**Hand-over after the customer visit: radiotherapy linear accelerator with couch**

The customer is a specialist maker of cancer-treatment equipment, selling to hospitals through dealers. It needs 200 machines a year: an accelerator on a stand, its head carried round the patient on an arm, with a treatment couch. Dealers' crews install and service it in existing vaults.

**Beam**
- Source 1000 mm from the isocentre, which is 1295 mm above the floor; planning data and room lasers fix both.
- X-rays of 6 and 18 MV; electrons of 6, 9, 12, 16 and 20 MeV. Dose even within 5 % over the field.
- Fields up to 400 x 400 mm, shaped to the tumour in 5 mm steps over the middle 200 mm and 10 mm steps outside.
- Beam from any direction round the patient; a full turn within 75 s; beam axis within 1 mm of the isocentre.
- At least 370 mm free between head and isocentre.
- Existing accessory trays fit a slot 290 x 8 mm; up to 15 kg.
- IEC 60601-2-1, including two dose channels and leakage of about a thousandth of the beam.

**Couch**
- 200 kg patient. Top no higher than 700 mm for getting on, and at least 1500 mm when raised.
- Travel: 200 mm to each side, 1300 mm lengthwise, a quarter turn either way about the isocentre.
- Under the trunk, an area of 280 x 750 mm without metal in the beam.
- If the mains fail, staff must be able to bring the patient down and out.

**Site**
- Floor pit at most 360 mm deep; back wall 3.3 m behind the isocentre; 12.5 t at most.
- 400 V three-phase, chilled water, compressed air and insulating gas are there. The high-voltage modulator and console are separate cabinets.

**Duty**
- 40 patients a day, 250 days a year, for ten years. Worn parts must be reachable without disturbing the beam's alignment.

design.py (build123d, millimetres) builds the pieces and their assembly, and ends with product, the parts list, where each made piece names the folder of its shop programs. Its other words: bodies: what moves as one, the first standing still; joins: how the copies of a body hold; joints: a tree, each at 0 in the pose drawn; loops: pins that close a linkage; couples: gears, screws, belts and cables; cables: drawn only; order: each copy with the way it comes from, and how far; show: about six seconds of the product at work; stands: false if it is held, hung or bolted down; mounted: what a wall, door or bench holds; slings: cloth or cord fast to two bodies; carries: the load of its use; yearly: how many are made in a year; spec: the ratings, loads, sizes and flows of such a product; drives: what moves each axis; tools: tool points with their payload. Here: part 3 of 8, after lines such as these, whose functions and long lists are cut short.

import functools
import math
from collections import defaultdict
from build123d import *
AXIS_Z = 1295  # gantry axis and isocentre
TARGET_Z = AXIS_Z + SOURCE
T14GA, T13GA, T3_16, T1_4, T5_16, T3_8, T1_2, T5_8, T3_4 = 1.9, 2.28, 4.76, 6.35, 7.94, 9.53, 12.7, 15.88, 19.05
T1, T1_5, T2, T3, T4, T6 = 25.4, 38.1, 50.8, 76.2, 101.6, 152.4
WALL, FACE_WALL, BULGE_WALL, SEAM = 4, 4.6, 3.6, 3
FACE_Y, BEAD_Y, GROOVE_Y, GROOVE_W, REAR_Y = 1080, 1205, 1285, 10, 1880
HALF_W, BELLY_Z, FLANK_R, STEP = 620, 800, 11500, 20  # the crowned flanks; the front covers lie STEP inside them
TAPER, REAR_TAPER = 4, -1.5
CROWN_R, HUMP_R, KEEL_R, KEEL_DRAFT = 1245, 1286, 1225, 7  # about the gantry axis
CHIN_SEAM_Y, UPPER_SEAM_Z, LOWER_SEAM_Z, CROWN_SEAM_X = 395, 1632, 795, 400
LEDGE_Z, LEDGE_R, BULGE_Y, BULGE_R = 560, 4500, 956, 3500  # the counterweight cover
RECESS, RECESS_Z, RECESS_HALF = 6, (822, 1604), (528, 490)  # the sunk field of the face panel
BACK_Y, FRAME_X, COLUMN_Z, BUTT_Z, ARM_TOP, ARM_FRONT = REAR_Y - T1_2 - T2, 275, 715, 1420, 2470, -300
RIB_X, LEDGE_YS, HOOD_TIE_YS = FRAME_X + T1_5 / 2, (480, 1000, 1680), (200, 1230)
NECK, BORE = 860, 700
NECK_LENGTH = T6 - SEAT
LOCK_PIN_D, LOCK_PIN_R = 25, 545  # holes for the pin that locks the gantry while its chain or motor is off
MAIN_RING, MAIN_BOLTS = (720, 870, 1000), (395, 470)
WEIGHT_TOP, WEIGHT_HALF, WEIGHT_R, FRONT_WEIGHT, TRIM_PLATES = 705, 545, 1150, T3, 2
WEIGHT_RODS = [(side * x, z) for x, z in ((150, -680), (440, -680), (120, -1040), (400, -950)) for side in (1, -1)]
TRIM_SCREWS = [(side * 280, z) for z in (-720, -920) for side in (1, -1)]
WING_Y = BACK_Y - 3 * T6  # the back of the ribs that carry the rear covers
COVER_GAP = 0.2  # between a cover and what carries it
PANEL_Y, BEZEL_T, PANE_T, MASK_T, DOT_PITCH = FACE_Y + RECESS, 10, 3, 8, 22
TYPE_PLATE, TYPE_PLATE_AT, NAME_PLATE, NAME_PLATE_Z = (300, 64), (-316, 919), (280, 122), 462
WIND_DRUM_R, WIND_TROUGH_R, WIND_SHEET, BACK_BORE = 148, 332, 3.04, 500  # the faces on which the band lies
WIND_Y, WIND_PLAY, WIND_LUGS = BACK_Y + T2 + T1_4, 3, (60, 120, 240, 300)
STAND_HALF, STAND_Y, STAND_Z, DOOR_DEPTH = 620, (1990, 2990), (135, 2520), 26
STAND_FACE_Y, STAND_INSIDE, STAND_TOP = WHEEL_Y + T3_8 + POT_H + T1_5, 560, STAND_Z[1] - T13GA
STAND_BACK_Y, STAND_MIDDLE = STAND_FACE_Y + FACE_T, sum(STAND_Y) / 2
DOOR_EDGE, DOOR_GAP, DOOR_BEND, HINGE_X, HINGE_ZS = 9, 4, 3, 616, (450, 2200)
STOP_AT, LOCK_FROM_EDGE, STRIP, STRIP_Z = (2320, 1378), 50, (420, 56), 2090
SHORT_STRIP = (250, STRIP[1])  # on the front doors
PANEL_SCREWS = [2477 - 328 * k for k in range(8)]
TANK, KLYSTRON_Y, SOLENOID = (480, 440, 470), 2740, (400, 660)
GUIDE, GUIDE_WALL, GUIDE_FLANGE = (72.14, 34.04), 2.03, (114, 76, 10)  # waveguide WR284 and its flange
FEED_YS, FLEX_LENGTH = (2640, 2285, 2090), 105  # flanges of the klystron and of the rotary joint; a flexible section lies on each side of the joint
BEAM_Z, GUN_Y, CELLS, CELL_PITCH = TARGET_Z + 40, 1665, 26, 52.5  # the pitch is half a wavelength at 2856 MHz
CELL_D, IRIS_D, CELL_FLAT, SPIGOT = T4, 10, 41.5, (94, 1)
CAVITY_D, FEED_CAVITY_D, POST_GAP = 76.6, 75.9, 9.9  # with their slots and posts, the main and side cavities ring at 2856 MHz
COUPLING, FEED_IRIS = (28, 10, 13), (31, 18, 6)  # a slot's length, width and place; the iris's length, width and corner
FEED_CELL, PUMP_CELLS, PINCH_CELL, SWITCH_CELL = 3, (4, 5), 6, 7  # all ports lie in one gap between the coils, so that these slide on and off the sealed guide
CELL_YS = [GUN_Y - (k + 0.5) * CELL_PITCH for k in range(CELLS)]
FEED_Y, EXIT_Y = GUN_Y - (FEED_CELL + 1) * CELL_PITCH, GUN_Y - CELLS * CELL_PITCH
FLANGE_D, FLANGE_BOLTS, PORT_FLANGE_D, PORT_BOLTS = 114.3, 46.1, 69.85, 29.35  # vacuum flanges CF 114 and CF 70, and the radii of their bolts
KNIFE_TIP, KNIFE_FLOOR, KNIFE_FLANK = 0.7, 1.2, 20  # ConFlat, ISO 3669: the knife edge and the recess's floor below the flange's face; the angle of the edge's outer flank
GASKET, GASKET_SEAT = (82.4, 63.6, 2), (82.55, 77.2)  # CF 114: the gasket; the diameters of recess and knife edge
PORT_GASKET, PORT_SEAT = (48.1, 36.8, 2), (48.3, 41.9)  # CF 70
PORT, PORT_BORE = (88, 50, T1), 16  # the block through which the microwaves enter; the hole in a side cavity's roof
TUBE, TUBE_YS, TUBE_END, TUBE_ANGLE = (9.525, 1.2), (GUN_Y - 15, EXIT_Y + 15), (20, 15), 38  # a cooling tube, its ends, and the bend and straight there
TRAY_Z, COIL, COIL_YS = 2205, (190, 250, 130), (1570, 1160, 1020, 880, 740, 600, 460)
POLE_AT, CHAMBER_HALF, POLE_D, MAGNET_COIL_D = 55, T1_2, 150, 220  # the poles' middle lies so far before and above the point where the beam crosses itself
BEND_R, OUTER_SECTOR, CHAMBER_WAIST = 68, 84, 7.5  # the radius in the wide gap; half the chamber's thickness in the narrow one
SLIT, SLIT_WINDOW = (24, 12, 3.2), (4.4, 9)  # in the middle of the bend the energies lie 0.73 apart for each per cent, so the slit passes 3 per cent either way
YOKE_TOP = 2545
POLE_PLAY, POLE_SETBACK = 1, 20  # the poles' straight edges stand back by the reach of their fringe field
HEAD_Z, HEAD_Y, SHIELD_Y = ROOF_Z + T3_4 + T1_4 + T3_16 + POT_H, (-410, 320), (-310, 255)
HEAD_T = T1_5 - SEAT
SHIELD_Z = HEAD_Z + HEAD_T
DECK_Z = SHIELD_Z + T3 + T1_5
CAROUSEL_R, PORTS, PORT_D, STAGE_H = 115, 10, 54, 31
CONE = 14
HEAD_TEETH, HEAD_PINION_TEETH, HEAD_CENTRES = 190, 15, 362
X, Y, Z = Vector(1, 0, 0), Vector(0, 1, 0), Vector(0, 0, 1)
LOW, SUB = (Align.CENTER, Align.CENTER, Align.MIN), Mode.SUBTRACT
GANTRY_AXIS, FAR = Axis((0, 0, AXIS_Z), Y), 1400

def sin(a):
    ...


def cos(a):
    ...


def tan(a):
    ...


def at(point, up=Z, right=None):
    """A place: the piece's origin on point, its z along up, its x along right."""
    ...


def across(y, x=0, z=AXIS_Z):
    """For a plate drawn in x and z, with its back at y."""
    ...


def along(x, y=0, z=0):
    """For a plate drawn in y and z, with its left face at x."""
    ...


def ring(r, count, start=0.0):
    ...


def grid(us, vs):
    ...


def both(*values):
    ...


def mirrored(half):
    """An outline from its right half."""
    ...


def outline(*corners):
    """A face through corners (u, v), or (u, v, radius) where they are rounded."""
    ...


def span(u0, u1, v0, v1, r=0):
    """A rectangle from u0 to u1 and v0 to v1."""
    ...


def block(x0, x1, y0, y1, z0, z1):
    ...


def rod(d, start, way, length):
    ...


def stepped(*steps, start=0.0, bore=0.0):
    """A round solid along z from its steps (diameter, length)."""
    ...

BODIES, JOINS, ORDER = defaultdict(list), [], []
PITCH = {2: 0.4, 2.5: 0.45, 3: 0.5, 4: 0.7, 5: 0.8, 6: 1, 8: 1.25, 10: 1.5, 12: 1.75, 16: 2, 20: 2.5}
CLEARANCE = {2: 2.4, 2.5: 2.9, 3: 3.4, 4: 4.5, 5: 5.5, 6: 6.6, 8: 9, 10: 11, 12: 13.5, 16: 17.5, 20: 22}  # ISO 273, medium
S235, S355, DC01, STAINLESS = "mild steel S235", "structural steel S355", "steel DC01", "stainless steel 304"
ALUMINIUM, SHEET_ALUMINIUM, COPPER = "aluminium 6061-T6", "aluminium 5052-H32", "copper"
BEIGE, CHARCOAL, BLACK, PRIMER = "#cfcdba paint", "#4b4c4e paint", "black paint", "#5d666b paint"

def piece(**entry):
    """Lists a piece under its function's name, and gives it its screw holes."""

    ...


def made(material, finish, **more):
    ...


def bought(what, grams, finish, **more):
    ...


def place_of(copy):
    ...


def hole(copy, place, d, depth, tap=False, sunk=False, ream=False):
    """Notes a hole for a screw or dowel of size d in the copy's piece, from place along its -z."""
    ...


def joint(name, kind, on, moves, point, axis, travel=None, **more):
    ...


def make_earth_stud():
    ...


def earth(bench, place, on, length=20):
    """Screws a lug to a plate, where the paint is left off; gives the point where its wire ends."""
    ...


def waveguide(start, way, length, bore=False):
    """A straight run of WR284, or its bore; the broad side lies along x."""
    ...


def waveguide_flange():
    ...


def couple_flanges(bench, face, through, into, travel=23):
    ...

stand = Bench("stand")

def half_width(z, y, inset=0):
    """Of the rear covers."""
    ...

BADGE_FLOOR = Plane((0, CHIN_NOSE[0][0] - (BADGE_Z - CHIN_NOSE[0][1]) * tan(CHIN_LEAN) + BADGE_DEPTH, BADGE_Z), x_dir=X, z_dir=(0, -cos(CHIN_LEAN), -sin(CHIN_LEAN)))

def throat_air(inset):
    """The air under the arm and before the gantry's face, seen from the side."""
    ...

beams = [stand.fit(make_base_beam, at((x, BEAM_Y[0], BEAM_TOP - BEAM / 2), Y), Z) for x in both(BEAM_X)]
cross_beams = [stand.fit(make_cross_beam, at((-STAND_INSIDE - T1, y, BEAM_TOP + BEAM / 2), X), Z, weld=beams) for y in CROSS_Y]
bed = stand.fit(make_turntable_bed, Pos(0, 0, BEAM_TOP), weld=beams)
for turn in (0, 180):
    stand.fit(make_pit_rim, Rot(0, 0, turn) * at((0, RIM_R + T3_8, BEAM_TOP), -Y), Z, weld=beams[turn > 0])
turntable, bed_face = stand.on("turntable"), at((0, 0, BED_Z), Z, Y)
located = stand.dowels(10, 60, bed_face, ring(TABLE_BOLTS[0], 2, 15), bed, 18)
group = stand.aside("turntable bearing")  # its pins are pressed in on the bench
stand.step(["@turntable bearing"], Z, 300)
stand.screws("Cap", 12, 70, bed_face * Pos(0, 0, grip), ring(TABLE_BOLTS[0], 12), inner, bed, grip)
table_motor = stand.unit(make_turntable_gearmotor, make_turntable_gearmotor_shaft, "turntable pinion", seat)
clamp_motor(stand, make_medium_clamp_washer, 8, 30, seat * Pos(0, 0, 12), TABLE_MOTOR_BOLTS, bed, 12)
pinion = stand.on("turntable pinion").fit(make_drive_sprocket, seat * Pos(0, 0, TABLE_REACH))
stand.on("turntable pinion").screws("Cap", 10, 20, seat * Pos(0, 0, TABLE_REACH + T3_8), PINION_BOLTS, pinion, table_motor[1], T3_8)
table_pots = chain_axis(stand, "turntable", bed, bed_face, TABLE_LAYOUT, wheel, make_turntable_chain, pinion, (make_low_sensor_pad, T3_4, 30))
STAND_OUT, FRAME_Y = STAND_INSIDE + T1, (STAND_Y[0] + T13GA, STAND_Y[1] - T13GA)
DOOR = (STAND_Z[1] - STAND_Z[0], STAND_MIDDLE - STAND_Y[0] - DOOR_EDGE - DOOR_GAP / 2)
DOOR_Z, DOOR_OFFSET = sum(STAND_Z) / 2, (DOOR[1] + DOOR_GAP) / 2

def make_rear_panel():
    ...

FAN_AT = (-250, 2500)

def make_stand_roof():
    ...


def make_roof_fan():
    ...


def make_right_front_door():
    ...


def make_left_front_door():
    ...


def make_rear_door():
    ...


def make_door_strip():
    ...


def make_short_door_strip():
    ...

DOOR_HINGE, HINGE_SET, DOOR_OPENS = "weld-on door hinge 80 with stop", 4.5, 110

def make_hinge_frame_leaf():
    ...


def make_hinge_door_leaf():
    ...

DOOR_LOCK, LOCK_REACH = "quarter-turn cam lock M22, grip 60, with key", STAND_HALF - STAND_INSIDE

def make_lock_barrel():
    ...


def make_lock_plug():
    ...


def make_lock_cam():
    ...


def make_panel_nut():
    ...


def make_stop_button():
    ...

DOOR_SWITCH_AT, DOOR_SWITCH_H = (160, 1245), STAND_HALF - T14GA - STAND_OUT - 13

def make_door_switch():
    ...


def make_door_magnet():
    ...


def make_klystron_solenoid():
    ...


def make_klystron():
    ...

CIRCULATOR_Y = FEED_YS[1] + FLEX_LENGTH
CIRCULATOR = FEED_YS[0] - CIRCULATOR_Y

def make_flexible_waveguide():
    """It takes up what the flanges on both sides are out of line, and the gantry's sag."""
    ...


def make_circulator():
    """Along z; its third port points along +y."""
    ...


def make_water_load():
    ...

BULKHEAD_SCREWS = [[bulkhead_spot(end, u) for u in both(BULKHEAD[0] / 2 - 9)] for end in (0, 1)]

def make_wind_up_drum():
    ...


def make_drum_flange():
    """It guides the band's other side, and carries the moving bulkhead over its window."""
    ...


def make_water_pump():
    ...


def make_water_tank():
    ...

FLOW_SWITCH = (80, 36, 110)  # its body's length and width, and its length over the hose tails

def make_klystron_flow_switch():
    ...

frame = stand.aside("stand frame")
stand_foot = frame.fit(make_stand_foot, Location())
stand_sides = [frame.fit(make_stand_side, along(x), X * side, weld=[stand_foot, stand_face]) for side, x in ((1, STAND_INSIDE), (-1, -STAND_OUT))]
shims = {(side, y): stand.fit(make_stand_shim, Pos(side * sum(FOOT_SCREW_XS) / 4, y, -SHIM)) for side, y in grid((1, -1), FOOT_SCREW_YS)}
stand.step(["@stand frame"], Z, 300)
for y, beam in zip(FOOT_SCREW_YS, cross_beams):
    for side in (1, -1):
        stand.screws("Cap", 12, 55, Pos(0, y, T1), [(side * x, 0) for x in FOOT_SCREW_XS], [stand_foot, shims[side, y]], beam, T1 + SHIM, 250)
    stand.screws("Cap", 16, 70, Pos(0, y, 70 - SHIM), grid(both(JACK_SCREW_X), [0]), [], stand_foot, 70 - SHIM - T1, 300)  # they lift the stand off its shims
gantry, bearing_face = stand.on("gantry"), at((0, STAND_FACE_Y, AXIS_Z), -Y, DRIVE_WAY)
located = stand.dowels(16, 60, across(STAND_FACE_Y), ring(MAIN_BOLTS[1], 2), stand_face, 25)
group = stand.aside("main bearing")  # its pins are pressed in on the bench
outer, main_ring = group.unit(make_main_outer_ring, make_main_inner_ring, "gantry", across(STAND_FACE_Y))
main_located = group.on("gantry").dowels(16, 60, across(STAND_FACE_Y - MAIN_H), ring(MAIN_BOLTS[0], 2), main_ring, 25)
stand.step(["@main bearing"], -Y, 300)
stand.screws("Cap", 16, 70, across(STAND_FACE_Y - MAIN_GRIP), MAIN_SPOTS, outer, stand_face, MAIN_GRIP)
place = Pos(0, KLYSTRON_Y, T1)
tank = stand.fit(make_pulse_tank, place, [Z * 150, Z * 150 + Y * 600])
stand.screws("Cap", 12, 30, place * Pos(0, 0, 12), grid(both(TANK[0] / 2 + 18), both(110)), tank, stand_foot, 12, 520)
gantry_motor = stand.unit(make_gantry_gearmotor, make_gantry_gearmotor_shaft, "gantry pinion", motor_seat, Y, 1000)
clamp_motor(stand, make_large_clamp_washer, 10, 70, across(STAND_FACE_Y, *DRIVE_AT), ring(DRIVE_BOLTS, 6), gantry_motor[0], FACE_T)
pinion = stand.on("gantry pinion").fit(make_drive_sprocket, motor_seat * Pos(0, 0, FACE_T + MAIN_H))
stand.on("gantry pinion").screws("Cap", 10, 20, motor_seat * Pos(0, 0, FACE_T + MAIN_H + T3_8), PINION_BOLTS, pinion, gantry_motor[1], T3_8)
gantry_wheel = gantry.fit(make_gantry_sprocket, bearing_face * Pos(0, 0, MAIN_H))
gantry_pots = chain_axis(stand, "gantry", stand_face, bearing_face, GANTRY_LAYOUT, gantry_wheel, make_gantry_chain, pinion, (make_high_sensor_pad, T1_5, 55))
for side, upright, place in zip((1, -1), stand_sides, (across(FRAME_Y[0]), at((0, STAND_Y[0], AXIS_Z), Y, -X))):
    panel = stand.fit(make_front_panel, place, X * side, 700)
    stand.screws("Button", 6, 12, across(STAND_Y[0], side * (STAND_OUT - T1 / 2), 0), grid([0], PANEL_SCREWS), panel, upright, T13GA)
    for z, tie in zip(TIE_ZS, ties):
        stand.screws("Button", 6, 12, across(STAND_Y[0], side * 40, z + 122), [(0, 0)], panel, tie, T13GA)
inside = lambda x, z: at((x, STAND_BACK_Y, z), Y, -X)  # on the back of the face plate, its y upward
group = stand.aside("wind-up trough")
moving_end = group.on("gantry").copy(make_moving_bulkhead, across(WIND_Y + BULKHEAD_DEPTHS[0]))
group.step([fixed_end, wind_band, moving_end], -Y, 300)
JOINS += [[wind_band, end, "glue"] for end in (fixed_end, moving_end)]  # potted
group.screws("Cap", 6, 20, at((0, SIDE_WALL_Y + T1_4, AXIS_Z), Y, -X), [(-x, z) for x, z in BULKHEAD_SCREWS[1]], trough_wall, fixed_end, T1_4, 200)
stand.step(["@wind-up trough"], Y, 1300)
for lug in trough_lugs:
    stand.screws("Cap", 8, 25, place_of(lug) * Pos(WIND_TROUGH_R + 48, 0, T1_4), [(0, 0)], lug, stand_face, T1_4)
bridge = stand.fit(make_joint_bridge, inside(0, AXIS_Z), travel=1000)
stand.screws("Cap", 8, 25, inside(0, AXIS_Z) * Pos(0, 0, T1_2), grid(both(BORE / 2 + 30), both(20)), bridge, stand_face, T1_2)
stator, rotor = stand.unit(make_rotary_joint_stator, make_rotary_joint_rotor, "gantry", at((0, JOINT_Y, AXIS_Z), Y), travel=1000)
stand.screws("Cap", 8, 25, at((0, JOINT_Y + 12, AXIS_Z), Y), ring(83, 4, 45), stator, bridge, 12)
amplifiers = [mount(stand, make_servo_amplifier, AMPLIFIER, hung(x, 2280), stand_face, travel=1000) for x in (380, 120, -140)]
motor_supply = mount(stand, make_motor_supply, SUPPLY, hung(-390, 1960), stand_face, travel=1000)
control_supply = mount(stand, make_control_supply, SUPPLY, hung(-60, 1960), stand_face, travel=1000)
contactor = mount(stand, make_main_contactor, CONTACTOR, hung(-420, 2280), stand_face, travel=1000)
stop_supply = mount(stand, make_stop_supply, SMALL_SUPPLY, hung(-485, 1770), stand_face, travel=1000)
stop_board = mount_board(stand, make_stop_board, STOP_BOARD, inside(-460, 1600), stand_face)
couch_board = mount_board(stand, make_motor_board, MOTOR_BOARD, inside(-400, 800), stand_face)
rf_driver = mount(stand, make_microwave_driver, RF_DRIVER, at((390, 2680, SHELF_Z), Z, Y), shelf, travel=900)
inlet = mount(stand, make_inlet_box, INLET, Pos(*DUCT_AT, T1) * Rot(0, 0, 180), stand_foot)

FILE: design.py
for make, y, d, length, grip, spots in ((make_water_pump, 2370, 8, 25, 12, grid(both(72), both(72))), (make_water_tank, 2700, 8, 25, 6, grid(both(118), both(130)))):
    unit = stand.fit(make, Pos(-415, y, T1), [Z * 250, Z * 250 - X * 500])
    stand.screws("Cap", d, length, Pos(-415, y, T1 + grip), spots, unit, stand_foot, grip, 680)
flow_switch = at((-STAND_INSIDE, 2770, DOOR_SWITCH_AT[1]), X, Y)
stand.screws("Cap", 5, 12, flow_switch * Pos(0, 0, 4), grid([0], both(FLOW_SWITCH[1] / 2 + 9)), stand.fit(make_klystron_flow_switch, flow_switch, travel=100), stand_sides[1], 4, 100)
place = Pos(0, KLYSTRON_Y, T1 + TANK[2])
solenoid = stand.fit(make_klystron_solenoid, place, Y, 500)
stand.screws("Cap", 10, 40, place * Pos(0, 0, 20), ring(SOLENOID[0] / 2 + 8, 4, 45), solenoid, tank, 20)
place *= Pos(0, 0, SOLENOID[1])
klystron = stand.fit(make_klystron, place, travel=2300)
stand.screws("Cap", 10, 40, place * Pos(0, 0, 20), ring(115, 4, 45), klystron, solenoid, 20)
circulator = stand.fit(make_circulator, inside(0, AXIS_Z) * Pos(0, 0, CIRCULATOR_Y - STAND_BACK_Y), Z, 1400)
couple_flanges(stand, at((0, FEED_YS[0], AXIS_Z), -Y), circulator, klystron)
flex = stand.fit(make_flexible_waveguide, at((0, FEED_YS[1], AXIS_Z), Y), Z, 1400)
couple_flanges(stand, at((0, FEED_YS[1], AXIS_Z), Y), flex, stator)
couple_flanges(stand, at((0, CIRCULATOR_Y, AXIS_Z), Y), circulator, flex)

place = Pos(0, CIRCULATOR_Y + CIRCULATOR / 2, AXIS_Z + CIRCULATOR / 2)
couple_flanges(stand, place, stand.fit(make_water_load, place, travel=1200), circulator)


def close_stand():
    """Fits the roof, the rear panel and the four doors; gives the places of the emergency-off buttons and door switches, and the ends of the doors' earth wires."""
    group, buttons, switches, earths = stand.aside("roof"), [], [], {}
    roof = group.fit(make_stand_roof, Pos(0, 0, STAND_TOP))
    fan = group.fit(make_roof_fan, Pos(*FAN_AT, STAND_TOP - 38), -Z)
    group.screws("Cap", 4, 12, Pos(*FAN_AT, STAND_Z[1]), grid(both(52.5), both(52.5)), roof, fan, T13GA)
    stand.step(["@roof"], Z, 300)
    rear = stand.fit(make_rear_panel, at((0, FRAME_Y[1], AXIS_Z), Y, -X))
    for side, upright in zip((1, -1), stand_sides):
        x = side * (STAND_OUT - T1 / 2)
        stand.screws("Button", 6, 12, Pos(x, STAND_MIDDLE, STAND_Z[1]), grid([0], (-420, 0, 420)), roof, upright, T13GA)
        stand.screws("Button", 6, 12, at((x, STAND_Y[1], 0), Y, -X), grid([0], PANEL_SCREWS[::2]), rear, upright, T13GA)
        for end in (-1, 1):
            name = f"{'right' if side > 0 else 'left'} {'rear' if end > 0 else 'front'} door"
            make = make_rear_door if end > 0 else make_right_front_door if side > 0 else make_left_front_door
            out, stud_y = X * side, STAND_MIDDLE + end * 450
            switches.append(at((side * STAND_OUT, STAND_MIDDLE + end * DOOR_SWITCH_AT[0], DOOR_SWITCH_AT[1]), out, Y * side))
            stand.screws("Cap", 4, 12, switches[-1] * Pos(0, 0, 4), grid(both(24), [0]), stand.fit(make_door_switch, switches[-1], travel=50), upright, 4)
            frame_lug, group = earth(stand, at((side * STAND_OUT, stud_y, 1000), out, Y * side), upright), stand.on(name).aside(name)
            on_door = lambda y, z: at((side * STAND_HALF, y, z), out, Y * side)
            pan = group.fit(make, at((side * STAND_HALF, STAND_MIDDLE + end * DOOR_OFFSET, DOOR_Z), -out, Z * side))
            stud = at((side * (STAND_HALF - T14GA), stud_y, 1100), -out)
            group.fit(make_earth_stud, stud, travel=40, weld=pan)
            group.fit(make_door_magnet, switches[-1] * Pos(0, 0, DOOR_SWITCH_H + 3), -out, 40, glue=pan)
            earths[name] = frame_lug, (stud * Pos(0, 0, 6.5)).position, Y * (-50 * end)
            strip, size = (make_door_strip, STRIP) if end > 0 else (make_short_door_strip, SHORT_STRIP)
            group.fit(strip, on_door(STAND_MIDDLE + end * (size[0] / 2 + 6), STRIP_Z), glue=pan)
            lock_at, key = on_door(STAND_MIDDLE + end * (DOOR_GAP / 2 + LOCK_FROM_EDGE), DOOR_Z), f"{name} key"
            barrel, plug = group.unit(make_lock_barrel, make_lock_plug, key, lock_at, travel=100)
            group.fit(make_panel_nut, lock_at * Pos(0, 0, -T14GA - 5), -out, 100)
            cam = group.on(key).fit(make_lock_cam, lock_at * Pos(0, 0, -LOCK_REACH), -out, 50)
            group.on(key).screws("Button", 5, 12, lock_at * Pos(0, 0, -LOCK_REACH - 3) * Rot(180, 0, 0), [(0, 0)], cam, plug, 3)
            if end < 0:
                buttons.append(on_door(*STOP_AT))
                group.fit(make_stop_button, buttons[-1], travel=100)
                group.fit(make_panel_nut, buttons[-1] * Pos(0, 0, -T14GA - 5), -out, 100)
            pin = (side * HINGE_X, STAND_MIDDLE + end * (DOOR[1] + DOOR_GAP / 2 + HINGE_SET))
            for z in HINGE_ZS:
                leaves = group.on("stand").unit(make_hinge_frame_leaf, make_hinge_door_leaf, name, at((*pin, z), Z * (-side * end), out), Y * end, 50)
                JOINS.extend([[leaves[0], upright, "weld"], [leaves[1], pan, "weld"]])
            stand.step([f"@{name}"], [out * 0.01 + Z * 40, out * 300 + Z * 40], 0)
            joint(name, "hinge", "stand", name, (*pin, HINGE_ZS[0]), Z * (side * end), (0, DOOR_OPENS), after={key: 90})
            joint(key, "hinge", name, key, lock_at.position, X * end, (0, 90), holds_by=[barrel, plug])
    return buttons, switches, earths


stop_buttons, door_switches, door_earths = close_stand()

# ---------------------------------------------------------------- gantry frame and counterweight

CARRY, FACE_CARRY, BULGE_CARRY = (wall + COVER_GAP for wall in (WALL, FACE_WALL, BULGE_WALL))  # from a cover's outside to what carries it


def cover_section(y):
    """What the rear covers enclose at y, about the gantry axis."""
    centre = HALF_W - FLANK_R + (y - GROOVE_Y) * tan(REAR_TAPER)
    with BuildSketch() as section:
        Circle(KEEL_R - CARRY)
        add(span(-FAR, FAR, 0, FAR), mode=SUB)
        add(Circle(CROWN_R - CARRY, mode=Mode.PRIVATE) & span(-FAR, FAR, 0, FAR))
        for side in (1, -1):
            add(Pos(side * centre, BELLY_Z - AXIS_Z) * Rot(0, 0, 90) * Circle(FLANK_R - CARRY, mode=Mode.PRIVATE), mode=Mode.INTERSECT)
        fillet(section.vertices(), 37 - CARRY)
    return section.sketch


def on_flank(side, y, z):
    """A place on a rear cover's flank, its z outward."""
    lean = math.degrees(math.asin((z - BELLY_Z) / FLANK_R))
    return at((side * half_width(z, y), y, z), (side * cos(lean), 0, sin(lean)), Y)


def on_round(r, y, angle):
    """A place on a cover that is round about the gantry axis; angle 0 is at the top."""
    return at((r * sin(angle), y, AXIS_Z + r * cos(angle)), (sin(angle), 0, cos(angle)), Y)


def on_throat(x, y, z):
    """The place on the underside of the arm that is nearest to y and z."""
    outer = throat_air(0).wire().closest_points(Vector(y, z))[0]
    inner = throat_air(WALL).wire().closest_points(outer)[0]
    return at((x, outer.X, outer.Y), (0, outer.X - inner.X, outer.Y - inner.Y), X)


def weight_outline():
    with BuildSketch() as sketch:
        Circle(WEIGHT_R)
        add(span(-WEIGHT_HALF, WEIGHT_HALF, -FAR, WEIGHT_TOP - AXIS_Z), mode=Mode.INTERSECT)
    return sketch.sketch


@made(S355, PRIMER, threads=[{"male": False, "d": 20, "pitch": PITCH[20], "from": [*spot, T2], "to": [*spot, 0]} for spot in WEIGHT_RODS])
def make_gantry_back():
    with BuildPart() as part:
        with BuildSketch():
            add(weight_outline())
            add(outline(*mirrored([(WEIGHT_HALF, -800), (WEIGHT_HALF, 0), (500, 700), (FRAME_X + T1_5 + 15, ARM_TOP - AXIS_Z)])))
            Circle(BACK_BORE / 2, mode=SUB)
            with Locations((0, BEAM_Z - AXIS_Z)):
                Circle(80, mode=SUB)  # to change the gun
            with Locations((0, LOCK_PIN_R)):
                Circle(LOCK_PIN_D / 2, mode=SUB)
        extrude(amount=T2)
    return part.part


@made(S355, BLACK)
def make_gantry_neck():
    with BuildPart() as part:
        add(stepped((NECK, NECK_LENGTH), bore=BORE))
    return part.part


@made(S355, PRIMER)
def make_gantry_column():
    """The lower part of a side of the frame; the face panel lies on its edge."""
    front = [(PANEL_Y + FACE_CARRY, BUTT_Z), (PANEL_Y + FACE_CARRY, RECESS_Z[0] - 20), (FACE_Y + BULGE_CARRY, LOWER_SEAM_Z - 10), (FACE_Y + BULGE_CARRY, COLUMN_Z)]
    with BuildPart() as part:
        extrude(outline((BACK_Y, COLUMN_Z), (BACK_Y, BUTT_Z), *front), T1_5)
    return part.part


@made(S355, PRIMER)
def make_gantry_arm():
    """Butt-welded on a column, it carries the head; the throat cover lies on its edge."""
    front = [(240, HEAD_Z), (270, 1640), (PANEL_Y + FACE_CARRY, 1640), (PANEL_Y + FACE_CARRY, BUTT_Z)]
    with BuildPart() as part:
        with BuildSketch():
            add(outline((BACK_Y, BUTT_Z), (BACK_Y, ARM_TOP), (ARM_FRONT + 180, ARM_TOP), (ARM_FRONT, 2330), (ARM_FRONT, HEAD_Z), *front))
            add(throat_air(CARRY), mode=SUB)
            add(span(BACK_Y - 380, BACK_Y - 100, 1780, 2110, 50), mode=SUB)
        extrude(amount=T1_5)
    return part.part


@made(S355, PRIMER)
def make_tray_ledge():
    with BuildPart() as part:
        extrude(span(-FRAME_X, FRAME_X, -25, 25), T1_5)
    return part.part


WEB_Z, TIE_Y = TRAY_Z - T1_2 - T1_5 - T1_2, 1150


@made(S355, PRIMER)
def make_arm_web():
    """Welded between the arms from the head to the back, it carries the shear when the gantry lies on its side."""
    with BuildPart() as part:
        with BuildSketch():
            add(span(-FRAME_X, FRAME_X, HEAD_Y[1], BACK_Y))
            add(span(-50, 50, 0, LEDGE_YS[0] - 35, 20), mode=SUB)
            with Locations((0, FEED_Y)):
                RectangleRounded(150, 110, 20, mode=SUB)
            with Locations((0, CELL_YS[SWITCH_CELL])):
                Circle(45, mode=SUB)
            with Locations(*grid(both(220), [CELL_YS[FEED_CELL]])):
                RectangleRounded(80, 140, 25, mode=SUB)
            with Locations(*grid(both(190), [BACK_Y - 55])):
                RectangleRounded(110, 70, 25, mode=SUB)
        extrude(amount=T1_2)
    return part.part


@made(S355, PRIMER)
def make_column_tie():
    with BuildPart() as part:
        extrude(span(-FRAME_X, FRAME_X, -50, 50), T3_4)
    return part.part


@made(S355, PRIMER)
def make_head_plate():
    with BuildPart() as part:
        with BuildSketch():
            add(outline(*mirrored([(150, HEAD_Y[0], 20), (FRAME_X, ARM_FRONT), (FRAME_X, HEAD_Y[1])])))
            Circle(60, mode=SUB)
            with Locations((0, -HEAD_CENTRES), HEAD_WAY):
                Circle(23, mode=SUB)
            with Locations((0, -HEAD_CENTRES)), Locations(*HEAD_MOTOR_BOLTS):
                Circle(6, mode=SUB)
        extrude(amount=HEAD_T)
    return part.part


HEAD_WAY = (0, 165)  # where the collimator's cable goes down inside the bearing
BADGE_SCREW_X, BADGE_SCREW_DOWN = 50, 9  # under the badge, low enough for the carousel's drawer to pass over their brackets
HEAD_MOTOR_BOLTS = grid(both(46), both(22))


@made(S355, PRIMER)
def make_nose_bracket():
    corner = lambda v: tuple(BADGE_FLOOR.from_local_coords((0, v, -CARRY)))[1:]
    with BuildPart() as part:
        extrude(outline((HEAD_Y[0], HEAD_Z), (HEAD_Y[0], SHIELD_Z), corner(10 - BADGE_SCREW_DOWN), corner(-12 - BADGE_SCREW_DOWN)), T1_2)
    return part.part


def roof_rib(r, half):
    """It stands between the arms on two legs, over the beam line."""
    top = ARM_TOP - AXIS_Z
    with BuildPart() as part:
        with BuildSketch():
            Circle(r - CARRY)
            add(outline(*mirrored([(200, top, 20), (200, top - 55), (FRAME_X, top - 55), (FRAME_X, top), (half, r)])), mode=Mode.INTERSECT)
        extrude(amount=T1_2)
    return part.part


@made(ALUMINIUM, "aluminium")
def make_crown_rib():
    with BuildPart() as part:
        add(roof_rib(CROWN_R, FRAME_X - 10))
    return part.part


@made(ALUMINIUM, "aluminium")
def make_hump_rib():
    with BuildPart() as part:
        add(roof_rib(HUMP_R, 215))
    return part.part


@made(S355, PRIMER)
def make_flank_rib():
    with BuildPart() as part:
        with BuildSketch():
            add(cover_section(WING_Y))
            add(span(FRAME_X + T1_5, FAR, COLUMN_Z - AXIS_Z + 200, 1000), mode=Mode.INTERSECT)
            for z0, z1 in ((-320, 200), (280, 700)):
                add(span(FRAME_X + 80, 490, z0, z1, 40), mode=SUB)
        extrude(amount=T1_2)
    return part.part


@made(SHEET_ALUMINIUM, BEIGE)
def make_gantry_rear_plate():
    with BuildPart() as part:
        with BuildSketch():
            add(cover_section(REAR_Y))
            Circle(NECK / 2 + 3, mode=SUB)
            with Locations((0, LOCK_PIN_R)):
                Circle(LOCK_PIN_D / 2 + 2, mode=SUB)
        extrude(amount=T1_2)
    return part.part


def weight(shape, thickness):
    with BuildPart() as part:
        with BuildSketch():
            add(shape)
            with Locations(*WEIGHT_RODS):
                Circle(CLEARANCE[20] / 2, mode=SUB)
        extrude(amount=thickness)
    return part.part


@made(S235, PRIMER)
def make_counterweight():
    with BuildPart() as part:
        add(weight(weight_outline(), T6))
    return part.part


@made(S235, PRIMER)
def make_front_weight():
    with BuildPart() as part:
        add(weight(weight_outline(), FRONT_WEIGHT))
    return part.part


@made(S235, PRIMER)
def make_trim_plate():
    with BuildPart() as part:
        add(weight(weight_outline(), T1_2))
    return part.part


@made(S235, PRIMER)
def make_keel_rib():
    with BuildPart() as part:
        add(weight(cover_section(WING_Y) & span(-FAR, FAR, -FAR, WEIGHT_TOP - AXIS_Z), T1_2))
    return part.part


WEIGHT_Y = WING_Y - T1_2 - FRONT_WEIGHT - TRIM_PLATES * T1_2  # the front of the stack
ROD_LENGTH = 10 * math.ceil((BACK_Y - WEIGHT_Y + 66) / 10)


@made(S235, PRIMER)
def make_bulge_bracket():
    """It hangs from the columns' tie, and comes off to let the trim plates be changed."""
    front, top, bottom = BULGE_Y - RECESS + BULGE_CARRY, NAME_PLATE_Z + 45, NAME_PLATE_Z - 45
    with BuildPart() as part:
        extrude(outline((TIE_Y + 45, COLUMN_Z), (TIE_Y - 45, COLUMN_Z), (TIE_Y - 45, top, 30), (front, top), (front, bottom), (TIE_Y + 45, bottom, 60)), T3_4)
    return part.part


@piece(bought=f"ROD M20x{ROD_LENGTH}")
def make_weight_rod():
    with BuildPart() as part:
        add(rod(20, (0, 0, 0), -Z, ROD_LENGTH))
    return part.part


@piece(bought="ISO7089 M20")
def make_weight_washer():
    with BuildPart() as part:
        add(stepped((37, 3), bore=21))
    return part.part


@piece(bought="ISO7040 M20")
def make_weight_nut():
    with BuildPart() as part:
        with BuildSketch():
            RegularPolygon(15, 6, major_radius=False)
            Circle(10, mode=SUB)
        extrude(amount=18)
        add(stepped((28, 6), start=18, bore=20))
    return part.part


gantry = stand.on("gantry")
frame = gantry.aside("gantry frame")
gantry_back = frame.fit(make_gantry_back, across(BACK_Y + T2))
gantry_earth = earth(frame, at((-150, BACK_Y, 1700), -Y, -X), gantry_back)
neck = frame.fit(make_gantry_neck, at((0, BACK_Y + T2, AXIS_Z), Y), Y, weld=gantry_back)
columns = [frame.fit(make_gantry_column, along(x), -Y, weld=gantry_back) for x in (FRAME_X, -FRAME_X - T1_5)]
arms = [frame.fit(make_gantry_arm, place_of(column), -Y, weld=[gantry_back, column]) for column in columns]
head_plate = frame.fit(make_head_plate, Pos(0, 0, HEAD_Z), -Y, 900, weld=arms)
web = frame.fit(make_arm_web, Pos(0, 0, WEB_Z), travel=400, weld=[*arms, head_plate, gantry_back])
ledges = [frame.fit(make_tray_ledge, Pos(0, y, WEB_Z + T1_2), travel=400, weld=[*arms, web]) for y in LEDGE_YS]
column_tie = frame.fit(make_column_tie, Pos(0, TIE_Y, COLUMN_Z), -Z, 100, weld=columns)
noses = [frame.fit(make_nose_bracket, along(x - T1_2 / 2), -Y, weld=head_plate) for x in both(BADGE_SCREW_X)]
wings = [frame.fit(make_flank_rib, place, X * side, weld=[arm, column]) for side, arm, column, place in zip((1, -1), arms, columns, (across(WING_Y), at((0, WING_Y - T1_2, AXIS_Z), Y, -X)))]
rear_plate = frame.fit(make_gantry_rear_plate, across(REAR_Y), Y)
frame.screws("Flat", 8, 30, at((0, REAR_Y, AXIS_Z), Y, -X), grid(both(470), (-500, 500)) + grid(both(230), (-850, 1000)), rear_plate, gantry_back, T1_2)
group = frame.aside("wind-up drum")
drum_flange = group.fit(make_drum_flange, across(WIND_Y))
group.fit(make_wind_up_drum, Pos(0, WIND_Y, AXIS_Z - WIND_DRUM_R), Y, weld=drum_flange)
frame.step(["@wind-up drum"], Y, 300)
frame.screws("Flat", 8, 30, at((0, WIND_Y, AXIS_Z), Y, -X), ring(BACK_BORE / 2 + 35, 6), drum_flange, gantry_back, T1_4, 200)
stand.step(["@gantry frame"], -Y, 600)
gantry.screws("Cap", 6, 20, across(WIND_Y - T1_4), BULKHEAD_SCREWS[0], drum_flange, moving_end, T1_4, 100)
main_located(gantry_wheel, neck)
gantry.screws("Cap", 16, 240, across(BACK_Y), ring(MAIN_BOLTS[0], 16, 11.25), [gantry_back, neck, gantry_wheel], main_ring, T2 + NECK_LENGTH + T3_8)

places = [across(BACK_Y + 35 - ROD_LENGTH) * Pos(*spot) for spot in WEIGHT_RODS]
for spot in WEIGHT_RODS:
    hole(gantry_back, across(BACK_Y) * Pos(*spot), 20, 40, tap=True)
gantry.step([gantry.copy(make_weight_rod, place) for place in places], -Y, 800)
for k in range(3):
    slab = gantry.fit(make_counterweight, across(BACK_Y - k * T6), travel=900)
    for side in (1, -1):  # for swivel lifting eyes
        hole(slab, at((side * WEIGHT_HALF, BACK_Y - (k + 0.5) * T6, WEIGHT_TOP - 100), X * side), 20, 35, tap=True)
keel_rib = gantry.fit(make_keel_rib, across(WING_Y), travel=500)
slab = gantry.fit(make_front_weight, across(WING_Y - T1_2), travel=500)
for side in (1, -1):
    hole(slab, at((side * WEIGHT_HALF, WING_Y - T1_2 - FRONT_WEIGHT / 2, WEIGHT_TOP - 100), X * side), 20, 35, tap=True)
trims = [gantry.fit(make_trim_plate, across(WEIGHT_Y + k * T1_2)) for k in range(TRIM_PLATES, 0, -1)]
gantry.screws("Cap", 12, 55, across(WEIGHT_Y), TRIM_SCREWS, trims, slab, TRIM_PLATES * T1_2)  # they keep the plates in place while the balance is tried
for make, lift in ((make_weight_washer, 0), (make_weight_nut, 3)):
    gantry.step([gantry.copy(make, across(WEIGHT_Y - lift) * Pos(*spot)) for spot in WEIGHT_RODS], -Y, 200)
bulge_bracket = gantry.fit(make_bulge_bracket, along(-T3_4 / 2), -Y)
gantry.screws("Cap", 8, 30, Pos(0, TIE_Y, COLUMN_Z + T3_4), grid([0], both(28)), column_tie, bulge_bracket, T3_4)

# ---------------------------------------------------------------- beam line and head

IRIS, NOSE, CUP = 4, (20, 7), (50, 44, 29, 3)  # the wall between two cavities; its nose cones; a side cup's outside, bore, height and roof
CUP_POST, POST_Z, SLOT_DEPTH = (T1_2, 20), (CUP[2] - CUP[3]) / 2, 8
PORT_Z, PORT_X = CELL_FLAT + PORT[2], CELL_FLAT + CUP[2] + T1_2  # from the beam to the microwave window, and to the face of a CF 70 flange
SADDLE_YS, SADDLE_HALF = (GUN_Y + T3_4 / 2, EXIT_Y - T3_4 / 2), 85
PIPE_D, PIPE_WALL, CHAMBER_Y = 22.225, 1.6, 62
CROSSING, BEND_AXIS = Vector(0, BEAM_Z), Vector(-cos(45), sin(45))  # in y and z: where the beam crosses itself, and the line about which its loop is symmetric
ORBIT = (-POLE_AT, BEAM_Z + POLE_AT)  # the middle of the poles
MIDDLE_R = BEND_R * (CHAMBER_WAIST + POLE_PLAY) / (CHAMBER_HALF + POLE_PLAY)
FIELD_EDGE = BEND_R * (cos(45) - cos(OUTER_SECTOR - 45)) + MIDDLE_R * cos(OUTER_SECTOR - 45)  # from the crossing along that line: to the field's edge, its step, and the loop's far end
FIELD_STEP = FIELD_EDGE + BEND_R * (sin(45) + sin(OUTER_SECTOR - 45))
APEX = FIELD_STEP + MIDDLE_R * (1 - sin(OUTER_SECTOR - 45))
BRAZE_GAP = 0.05


def half_cavity(d, rim):
    """Corners (r, z) of one side of a cell, from the beam hole out; it ends in a rim, or in the rebate for its neighbour's."""
    r, z = (SPIGOT[0] / 2, SPIGOT[1] - 0.1) if rim else ((SPIGOT[0] - BRAZE_GAP) / 2, -SPIGOT[1])
    end = CELL_PITCH / 2
    return [(IRIS_D / 2, IRIS / 2 + NOSE[1]), (IRIS_D / 2 + 2, IRIS / 2 + NOSE[1]), (NOSE[0] / 2 + 4, IRIS / 2, 6), (d / 2, IRIS / 2, 12), (d / 2, end), (r, end), (r, end + z), (CELL_D / 2, end + z)]


def cell(feed=False, two_rims=False):
    """Half a cavity on each side of its wall; the two slots in its flat couple them through the side cavity."""
    lower = half_cavity(FEED_CAVITY_D if feed else CAVITY_D, two_rims)
    with BuildPart() as part:
        revolve(Plane.XZ * outline(*half_cavity(CAVITY_D, True), *[(p[0], -p[1], *p[2:]) for p in reversed(lower)]), Axis.Z)
        split(bisect_by=Plane.YZ.offset(CELL_FLAT), keep=Keep.BOTTOM)
        with BuildSketch(Plane.YZ.offset(CELL_FLAT)):
            with Locations(*grid([0], both(COUPLING[2]))):
                SlotOverall(*COUPLING[:2])
        extrude(amount=-SLOT_DEPTH, mode=SUB)
        if feed:
            split(bisect_by=Plane.XZ.offset(CELL_FLAT), keep=Keep.BOTTOM)
            with BuildSketch(Plane.XZ.offset(CELL_FLAT)):
                with Locations((0, -CELL_PITCH / 2)):
                    RectangleRounded(*FEED_IRIS)
            extrude(amount=-SLOT_DEPTH, mode=SUB)
    return part.part


@made(COPPER, "copper")
def make_guide_cell():
    with BuildPart() as part:
        add(cell())
    return part.part


@made(COPPER, "copper")
def make_first_feed_cell():
    """The microwaves enter the cavity between the two feed cells; it is a little smaller, for its iris."""
    with BuildPart() as part:
        add(cell(feed=True))
    return part.part


@made(COPPER, "copper")
def make_second_feed_cell():
    with BuildPart() as part:
        add(cell(feed=True, two_rims=True))
    return part.part


def side_cup():
    with BuildPart() as part:
        add(stepped((CUP[0], CUP[2])))
        add([rod(CUP[1], (0, 0, 0), Z, CUP[2] - CUP[3]), rod(CUP_POST[0], (-CUP[0], 0, POST_Z), X, 2 * CUP[0])], mode=SUB)
    return part.part


@made(COPPER, "copper")
def make_side_cavity():
    with BuildPart() as part:
        add(side_cup())
    return part.part


@made(COPPER, "copper")
def make_ported_side_cavity():
    """The hole in its roof lets gas out, and is too narrow for the microwaves."""
    with BuildPart() as part:
        add(side_cup())
        Cylinder(PORT_BORE / 2, CUP[2], align=LOW, mode=SUB)
    return part.part


@made(COPPER, "copper")
def make_tuning_post():
    """Two face each other in each side cavity; they are slid until it is in tune, and then brazed."""
    with BuildPart() as part:
        add(stepped((CUP_POST[0] - BRAZE_GAP, CUP_POST[1])))
    return part.part


PORT_FLOOR = 2

@made(COPPER, "copper")
def make_port_block():
    """The end of the waveguide, WR284, with the iris in its floor."""
    with BuildPart() as part:
        with BuildSketch():
            RectangleRounded(*PORT[:2], 4)
            RectangleRounded(*FEED_IRIS, mode=SUB)
        extrude(amount=PORT[2])
        with BuildSketch(Plane.XY.offset(PORT_FLOOR)):
            RectangleRounded(*GUIDE, 4.5)
        extrude(amount=PORT[2], mode=SUB)
    return part.part


def gasket_seat(face, seat=GASKET_SEAT):
    """The recess, with its knife edge, on both sides of the plane where two flanges meet."""
    wall, edge = (d / 2 for d in seat)
    half = [(0, KNIFE_FLOOR), (edge, KNIFE_FLOOR), (edge, KNIFE_TIP), (edge + (KNIFE_FLOOR - KNIFE_TIP) / tan(KNIFE_FLANK), KNIFE_FLOOR), (wall, KNIFE_FLOOR)]
    with BuildPart() as part:
        revolve(Plane.XZ * outline(*[(r, face + z) for r, z in half], *[(r, face - z) for r, z in reversed(half)]), Axis.Z)
    return part.part


def vacuum_flange(bore):
    with BuildPart() as part:
        add(stepped((FLANGE_D, T3_4), bore=bore))
        add(gasket_seat(T3_4), mode=SUB)
    return part.part


def squeezed_gasket(size, seat):
    """As the knife edges of two flanges bite into it, 0.3 each: that takes about 250 N a mm, 33 kN at CF 70 and 61 kN at CF 114."""
    with BuildPart() as part:
        add(stepped((size[0], size[2]), start=-size[2] / 2, bore=size[1]))
        add(gasket_seat(0, seat), mode=Mode.INTERSECT)
    return part.part


@piece(bought="copper gasket CF 114", finish="copper", material=COPPER)
def make_vacuum_gasket():
    with BuildPart() as part:
        add(squeezed_gasket(GASKET, GASKET_SEAT))
    return part.part


@piece(bought="copper gasket CF 70", finish="copper", material=COPPER)
def make_port_gasket():
    with BuildPart() as part:
        add(squeezed_gasket(PORT_GASKET, PORT_SEAT))
    return part.part


@made(STAINLESS, "stainless")
def make_port_flange():
    with BuildPart() as part:
        add(stepped((PORT_FLANGE_D, T1_2), bore=PORT_BORE))
        add(gasket_seat(T1_2, PORT_SEAT), mode=SUB)
    return part.part


TUBE_R, TUBE_OUT = (CELL_D + TUBE[0]) / 2 + 0.03, sum(TUBE_END)


@made(COPPER, "copper")
def make_cooling_tube():
    """It lies along all the cells; its ends turn outward to take the hoses."""
    length = TUBE_YS[0] - TUBE_YS[1]
    with BuildPart() as part:
        with BuildSketch(Plane.YZ.offset(TUBE_OUT)):
            Circle(TUBE[0] / 2)
            Circle(TUBE[0] / 2 - TUBE[1], mode=SUB)
        with BuildLine(Plane.XZ):
            FilletPolyline((TUBE_OUT, 0), (0, 0), (0, length), (TUBE_OUT, length), radius=TUBE_END[0])
        sweep()
    return part.part


@made(STAINLESS, "stainless")
def make_guide_flange():
    """The rim of the last cell lies in its rebate."""
    with BuildPart() as part:
        add(vacuum_flange(IRIS_D + 6))
        add(stepped((FLANGE_D, SPIGOT[1]), bore=SPIGOT[0] - BRAZE_GAP), mode=SUB)
    return part.part


@made(STAINLESS, "stainless")
def make_pipe_flange():
    with BuildPart() as part:
        add(vacuum_flange(PIPE_D + 0.1))
    return part.part


@made(STAINLESS, "stainless")
def make_beam_pipe():
    with BuildPart() as part:
        add(stepped((PIPE_D, EXIT_Y - T3_4 - CHAMBER_Y), bore=PIPE_D - 2 * PIPE_WALL))
    return part.part


CHAMBER, TRACK = (-125, CHAMBER_Y, TARGET_Z + 12, BEAM_Z + 2 * POLE_AT + 13), (15, 5.5)  # its outline; the beam's groove, wide and deep: the pipe's bore covers its mouth


def on_bend(distance):
    """In y and z: a place on the bend's line of symmetry, its x away from the crossing."""
    return Pos(CROSSING + BEND_AXIS * distance) * Rot(0, 0, 135)


def beam_path(aside=0, beyond=0):
    """In y and z, from the guide round the three sectors and down to the target; aside: outward of the beam."""
    lead, centre = FIELD_EDGE / cos(45), CROSSING + Vector(-FIELD_EDGE / cos(45), BEND_R)
    turned = lambda angle: centre + Vector(-sin(angle), -cos(angle)) * (BEND_R + aside)
    flip = lambda p: CROSSING + Vector(CROSSING.Y - p.Y, -p.X)
    arc = [turned(0), turned(OUTER_SECTOR / 2), turned(OUTER_SECTOR)]
    with BuildLine() as line:
        Line((CHAMBER[1] + beyond, BEAM_Z - aside), arc[0])
        ThreePointArc(*arc)
        ThreePointArc(arc[2], CROSSING + BEND_AXIS * (APEX + aside), flip(arc[2]))
        ThreePointArc(*map(flip, reversed(arc)))
        Line((aside, BEAM_Z + lead), (aside, CHAMBER[2] - beyond))
    return line.edges()


def slit_outline(play=0):
    with BuildSketch() as sketch:
        RectangleRounded(SLIT[0] - play, SLIT[1] - play, SLIT[2])
    return sketch.sketch


def chamber_half(side):
    """It is thinner between the lands of the poles."""
    with BuildPart() as part:
        extrude(span(*CHAMBER), side * CHAMBER_HALF)
        with BuildSketch():
            for walls in zip(*(beam_path(aside) for aside in both(TRACK[0] / 2))):
                make_face([*walls, *[Edge.make_line(walls[0] @ end, walls[1] @ end) for end in (0, 1)]])
            add(on_bend(APEX) * slit_outline())
        extrude(amount=side * TRACK[1], dir=Z, mode=SUB)
        extrude(Pos(0, 0, side * CHAMBER_WAIST) * on_bend(FIELD_STEP - POLE_PLAY) * span(0, POLE_D, -POLE_D, POLE_D), side * CHAMBER_HALF, dir=Z, mode=SUB)
    return part.part


@made(STAINLESS, "stainless")
def make_right_chamber_half():
    with BuildPart() as part:
        add(chamber_half(1))
    return part.part


@made(STAINLESS, "stainless")
def make_left_chamber_half():
    with BuildPart() as part:
        add(chamber_half(-1))
    return part.part


TUNGSTEN, TUNGSTEN_GREY = "sintered tungsten heavy alloy ASTM B777 class 3, 18 g/cm3", "#6b6d70 paint"


@bought(f"energy slit 4.4 x 9, 12 long, {TUNGSTEN}", 46, TUNGSTEN_GREY, material="tungsten")
def make_energy_slit():
    """It is brazed into the pockets of both halves, across the beam's groove."""
    with BuildPart() as part:
        extrude(slit_outline(2 * BRAZE_GAP), TRACK[1] - BRAZE_GAP, both=True)
        Box(SLIT_WINDOW[0], SLIT[1], SLIT_WINDOW[1], mode=SUB)
    return part.part


@bought("beryllium exit window 24 x 0.25 in its brazing ring", 3, "#8d8f92 paint", material=STAINLESS)
def make_exit_window():
    with BuildPart() as part:
        add(stepped((24, 2)))
    return part.part


@bought("gridded electron gun 25 kV with dispenser cathode, on a CF 114 flange", 2200, "#ece8dc plastic", material=STAINLESS)
def make_electron_gun():
    with BuildPart() as part:
        add(stepped((FLANGE_D, 17), *[(d, 8) for d in (56, 70) * 4], (44, 14), (12, 12)))
        add([rod(IRIS_D + 6, (0, 0, 0), Z, 14), gasket_seat(0)], mode=SUB)
    return part.part


@bought("focusing solenoid 190 x 250 x 130, water-cooled, on a foot", 18000, "#a3552b paint")
def make_focus_coil():
    """On the tray, its bore along y."""
    with BuildPart() as part:
        add(block(-150, 150, -50, 50, 0, 14))
        add(block(-80, 80, -50, 50, 0, 50))
        add(rod(COIL[1], (0, -COIL[2] / 2, BEAM_Z - TRAY_Z), Y, COIL[2]))
        add(rod(COIL[0], (0, -COIL[2] / 2, BEAM_Z - TRAY_Z), Y, COIL[2]), mode=SUB)
    return part.part


@bought("steering coil set, radial and transverse, saddle type", 1800, "#a3552b paint")
def make_steering_coil():
    with BuildPart() as part:
        add([block(-62, 62, -20, 20, 0, 6), block(-42, 42, -20, 20, 0, BEAM_Z - DECK_Z + 40)])
        add(block(-12, 12, -20, 20, BEAM_Z - DECK_Z - 12, 200), mode=SUB)
    return part.part


def on_port(*steps):
    """A round unit on a CF 70 flange."""
    with BuildPart() as part:
        add(stepped((PORT_FLANGE_D, T1_2), *steps))
        add(gasket_seat(0, PORT_SEAT), mode=SUB)
    return part.part


PUMP_H = 140


@bought("ion pump 5 l/s, 3.3 kV, with ring magnet, on a CF 70 flange", 1100, "stainless")
def make_ion_pump():
    """Slim enough for a straight driver to reach the flange's screws."""
    with BuildPart() as part:
        add([on_port((38, 50)), rod(47, (0, 0, 60), Z, PUMP_H - 74), rod(16, (0, 0, PUMP_H - 14), Z, 14)])
        add(rod(34, (0, 0, 0), Z, 58), mode=SUB)
    return part.part


@bought("copper pinch-off tube 12.7 on a CF 70 flange", 380, "copper")
def make_pinch_off_tube():
    """The guide is baked and pumped down through it, and then it is nipped shut."""
    with BuildPart() as part:
        add([on_port((T1_2, 40)), block(-9, 9, -1, 1, 50, 62)])
        add(rod(9.5, (0, 0, 0), Z, 48), mode=SUB)
    return part.part


WINDOW_H = 120


@bought("ceramic pillbox window WR284, one end for brazing, one flanged", 2500, "copper")
def make_microwave_window():
    with BuildPart() as part:
        add([waveguide((0, 0, 0), Z, WINDOW_H), block(-PORT[0] / 2 + 1, PORT[0] / 2 - 1, -PORT[1] / 2 + 1, PORT[1] / 2 - 1, 0, 4), stepped((94, 40), start=15), Pos(0, 0, WINDOW_H - GUIDE_FLANGE[2]) * waveguide_flange()])
        add([waveguide((0, 0, 0), Z, 33, bore=True), waveguide((0, 0, 37), Z, WINDOW_H, bore=True)], mode=SUB)
    return part.part


COUPLER_Y, COUPLER_LENGTH, COUPLER_PORTS = FEED_YS[2] - FLEX_LENGTH, 150, (55, 95)
RUN_Y = COUPLER_Y - COUPLER_LENGTH  # where the rigid run starts
FEED_RUN, FEED_RISE, FEED_R = RUN_Y - FEED_Y, BEAM_Z - PORT_Z - WINDOW_H - AXIS_Z, 100


@bought("dual directional coupler WR284, 60 dB, N sockets for forward and reflected power, with flange gaskets", 2100, "brass")
def make_directional_coupler():
    """The frequency control compares the phases of its two signals, and keeps the klystron in tune with the guide."""
    with BuildPart() as part:
        add([waveguide((0, 0, 0), Z, COUPLER_LENGTH), waveguide_flange(), Pos(0, 0, COUPLER_LENGTH - GUIDE_FLANGE[2]) * waveguide_flange()])
        add([at((0, GUIDE[1] / 2, z), Y) * stepped((30, 12), (16, 16)) for z in COUPLER_PORTS])
        add(waveguide((0, 0, 0), Z, COUPLER_LENGTH, bore=True), mode=SUB)
    return part.part


@bought("waveguide run WR284 with one E-bend, two flanges and gaskets", 5700, "copper")
def make_feed_waveguide():
    with BuildPart() as part:
        for wall, mode in ((GUIDE_WALL, Mode.ADD), (0, SUB)):
            h = GUIDE[1] / 2 + wall
            side = outline((0, h), (0, -h), (-FEED_RUN - h, -h, FEED_R + h), (-FEED_RUN - h, FEED_RISE), (h - FEED_RUN, FEED_RISE), (h - FEED_RUN, h, FEED_R - h))
            extrude(Plane.YZ * side, GUIDE[0] / 2 + wall, both=True, mode=mode)
        add([at((0, 0, 0), -Y) * waveguide_flange(), at((0, -FEED_RUN, FEED_RISE), -Z) * waveguide_flange()])
    return part.part


SWITCH = "bakeable bellows-sealed vacuum feedthrough on a CF 70 flange, with double-acting air cylinder, stroke 12, two end switches"


@bought(SWITCH, 900, "stainless")
def make_switch_actuator():
    with BuildPart() as part:
        add(on_port((34, 4), *[(d, 4) for d in (26, 34) * 5], (40, 70), (14, 22)))
        add([rod(10.05, (0, 0, 0), Z, 90), rod(24, (0, 0, 0), Z, 8)], mode=SUB)
    return part.part


@bought(SWITCH, 40, "stainless")
def make_switch_stem():
    with BuildPart() as part:
        add(stepped((10, 70), start=8))
    return part.part


POST = ((12, 17), (3.8, 1.6), (5, 6.4))  # head, relief and thread


@made(COPPER, "copper", threads=[{"male": True, "d": 5, "pitch": 0.8, "from": [0, 0, 1.6], "to": [0, 0, 8]}])
def make_switch_post():
    """Pushed into the side cavity, it detunes it, weakens the field beyond and lowers the beam's energy."""
    with BuildPart() as part:
        add(stepped(*POST, start=-POST[0][1]))
    return part.part


@made(ALUMINIUM, "aluminium")
def make_guide_tray():
    with BuildPart() as part:
        with BuildSketch():
            add(span(2 - FRAME_X, FRAME_X - 2, SHIELD_Y[1] + 10, GUN_Y + 55, 10))
            add(span(-42, 42, FEED_Y - 30, GUN_Y + 100, 15), mode=SUB)  # the window slides in here
            with Locations((0, CELL_YS[SWITCH_CELL])):
                RectangleRounded(150, 96, 15, mode=SUB)
            with Locations((220, CELL_YS[FEED_CELL]), (-220, CELL_YS[FEED_CELL])):
                RectangleRounded(70, 140, 25, mode=SUB)
        extrude(amount=T1_2)
    return part.part


def saddle(z0, z1):
    """About the beam axis; the halves stand 1 apart, so that their screws squeeze the flange."""
    with BuildPart() as part:
        with BuildSketch():
            add(span(-SADDLE_HALF, SADDLE_HALF, z0, z1))
            Circle(FLANGE_D / 2, mode=SUB)
        extrude(amount=T3_4 / 2, both=True)
    return part.part


@made(ALUMINIUM, "aluminium")
def make_guide_saddle():
    with BuildPart() as part:
        add(saddle(TRAY_Z - BEAM_Z, -0.5))
    return part.part


@made(ALUMINIUM, "aluminium")
def make_guide_clamp():
    with BuildPart() as part:
        add(saddle(0.5, 70))
    return part.part


def shield_outline(front_r):
    return outline(*mirrored([(FRAME_X - 5, SHIELD_Y[0], front_r), (FRAME_X - 5, SHIELD_Y[1])]))


CAROUSEL_D = 2 * CAROUSEL_R + 76


POCKET_HALF = CAROUSEL_D / 2 + 6


@made(S235, PRIMER)
def make_shield_ring():
    """One half; the other is the same, turned over. The drawer slides in between them from the front."""
    with BuildPart() as part:
        with BuildSketch():
            add(shield_outline(110))
            with Locations((0, -CAROUSEL_R)):
                Circle(POCKET_HALF, mode=SUB)
            add([span(-FAR, POCKET_HALF, -FAR, -CAROUSEL_R), span(-80, 80, 0, HEAD_WAY[1] + 30, 30), span(-FAR, 30, -FAR, FAR)], mode=SUB)
        extrude(amount=T3)
    return part.part


DRAWER_HALF, DRAWER_PINS, DRAWER_SCREWS, DRAWER_FRONT = POCKET_HALF - 2, grid(both(50), [82]), grid(both(115), [SHIELD_Y[0] - 16]), (34.925, 66.675)


@made(S235, "blackened steel")
def make_carousel_drawer():
    """With hood, shroud and collimator motor off and its two screws out, it brings the carousel and the ion chamber out at the front; shields, magnet and target stay as they are.
    Its slots slide under the heads of two guide screws, and its countersunk screws draw it back to the same place."""
    front = SHIELD_Y[0]
    with BuildPart() as part:
        with BuildSketch():
            add(outline(*mirrored([(80, front, 5), (80, front - 32, 6), (DRAWER_HALF, front - 32, 6), (DRAWER_HALF, front + 45, 6), (76, front + 70, 20), (76, DRAWER_PINS[0][1] + 14, 8)])))
            Circle(52, mode=SUB)
            with Locations(*[(x, y + 20) for x, y in DRAWER_PINS]):
                SlotCenterToCenter(42, 8.2, 90, mode=SUB)
            add([outline((x, y + 4), (x + 12, y + 24), (x - 12, y + 24)) for x, y in DRAWER_PINS], mode=SUB)
        extrude(amount=T1_4)
    return part.part


@made(S235, PRIMER)
def make_drawer_front():
    """It shuts the shield before the carousel."""
    with BuildPart() as part:
        Box(*DRAWER_FRONT, 2 * DRAWER_HALF)
    return part.part


@bought("shoulder screw 8 x 6.5, M6", 9, "blackened steel", material="alloy steel 42CrMo4", threads=[{"male": True, "d": 6, "pitch": 1, "from": [0, 0, 0], "to": [0, 0, -10]}])
def make_drawer_guide():
    with BuildPart() as part:
        add(stepped((6, 10), (7.98, 6.5), (13, 5.5), start=-10))
        with BuildSketch(Plane.XY.offset(12)):
            RegularPolygon(2, 6, major_radius=False)
        extrude(amount=-3, mode=SUB)
    return part.part


PRIMARY = (T3, 60, 98, 14)  # body and length, flange and its thickness


@made(S235, PRIMER)
def make_shield_deck():
    with BuildPart() as part:
        with BuildSketch():
            add(shield_outline(110))
            Circle(PRIMARY[0] / 2 + 1, mode=SUB)
        extrude(amount=T1_5)
    return part.part


@made(S235, PRIMER)
def make_shield_horseshoe():
    with BuildPart() as part:
        with BuildSketch():
            add(shield_outline(150))
            add(span(-122, 122, -264, FAR, 20), mode=SUB)
            add(span(-FAR, FAR, 180, FAR), mode=SUB)
        extrude(amount=T4)
    return part.part


@made(S235, PRIMER)
def make_side_shield():
    with BuildPart() as part:
        extrude(span(-100, 1150, 2130, 2400, 40), T3)
    return part.part


@bought(f"primary collimator, cone 28 degrees x 60, {TUNGSTEN}", 5100, TUNGSTEN_GREY, material="tungsten")
def make_primary_collimator():
    """Its flange lies on z = 0; the cone's tip is the target."""
    depth = lambda z: TARGET_Z - DECK_Z - z
    top, bottom = PRIMARY[3], PRIMARY[3] - PRIMARY[1]
    with BuildPart() as part:
        add(stepped((PRIMARY[0], -bottom), (PRIMARY[2], top), start=bottom))
        revolve(Plane.XZ * outline((0, top), (10, top), (10, depth(0) - 10 / tan(CONE)), (depth(bottom) * tan(CONE), bottom), (0, bottom)), Axis.Z, mode=SUB)
    return part.part


def magnet_outline():
    return outline((-225, DECK_Z), (105, DECK_Z), (105, YOKE_TOP, 50), (-225, YOKE_TOP, 90))


@made(S235, "#27548c paint")
def make_magnet_yoke():
    with BuildPart() as part:
        with BuildSketch():
            add(magnet_outline())
            with Locations(ORBIT):
                Circle(MAGNET_COIL_D / 2 + 4, mode=SUB)
            add(span(-130, 200, DECK_Z - 1, 2470), mode=SUB)
            add(span(CROWN_SHIELD[0] - 20, CROWN_SHIELD[1] + 10, *CROWN_SHIELD[2:], 8), mode=SUB)
        extrude(amount=T4)
    return part.part


@made(S235, "#27548c paint")
def make_magnet_cheek():
    with BuildPart() as part:
        with BuildSketch():
            add(magnet_outline())
            add(span(-260, 140, DECK_Z, DECK_Z + 30))
        extrude(amount=T2)
    return part.part


POLE_EDGE, POLE_STEP = (POLE_AT / cos(45) - u for u in (FIELD_EDGE + POLE_SETBACK, FIELD_STEP))


def pole_outline():
    """The beam comes in and goes out at 45 degrees to its straight edge, which lies toward +x."""
    with BuildSketch() as sketch:
        Circle(POLE_D / 2)
        add(span(POLE_EDGE, POLE_D, -POLE_D, POLE_D), mode=SUB)
    return sketch.sketch


@made(S235, "steel")
def make_magnet_pole():
    """Its raised land narrows the gap, and makes the stronger field of the middle sector."""
    with BuildPart() as part:
        extrude(pole_outline(), T4 / 2 - CHAMBER_HALF - POLE_PLAY)
        extrude(pole_outline() & span(-POLE_D, POLE_STEP, -POLE_D, POLE_D), CHAMBER_HALF - CHAMBER_WAIST, dir=-Z)
    return part.part


SADDLE_SHIELD, SADDLE_SHIELD_SCREWS = (-35, 180, TARGET_Z + 5, 2412), [(30, 2335), (85, 2385)]
SHIELD_SLOPE_Z = 2351  # its front follows the coils' straight side, and passes y = 0 at this height
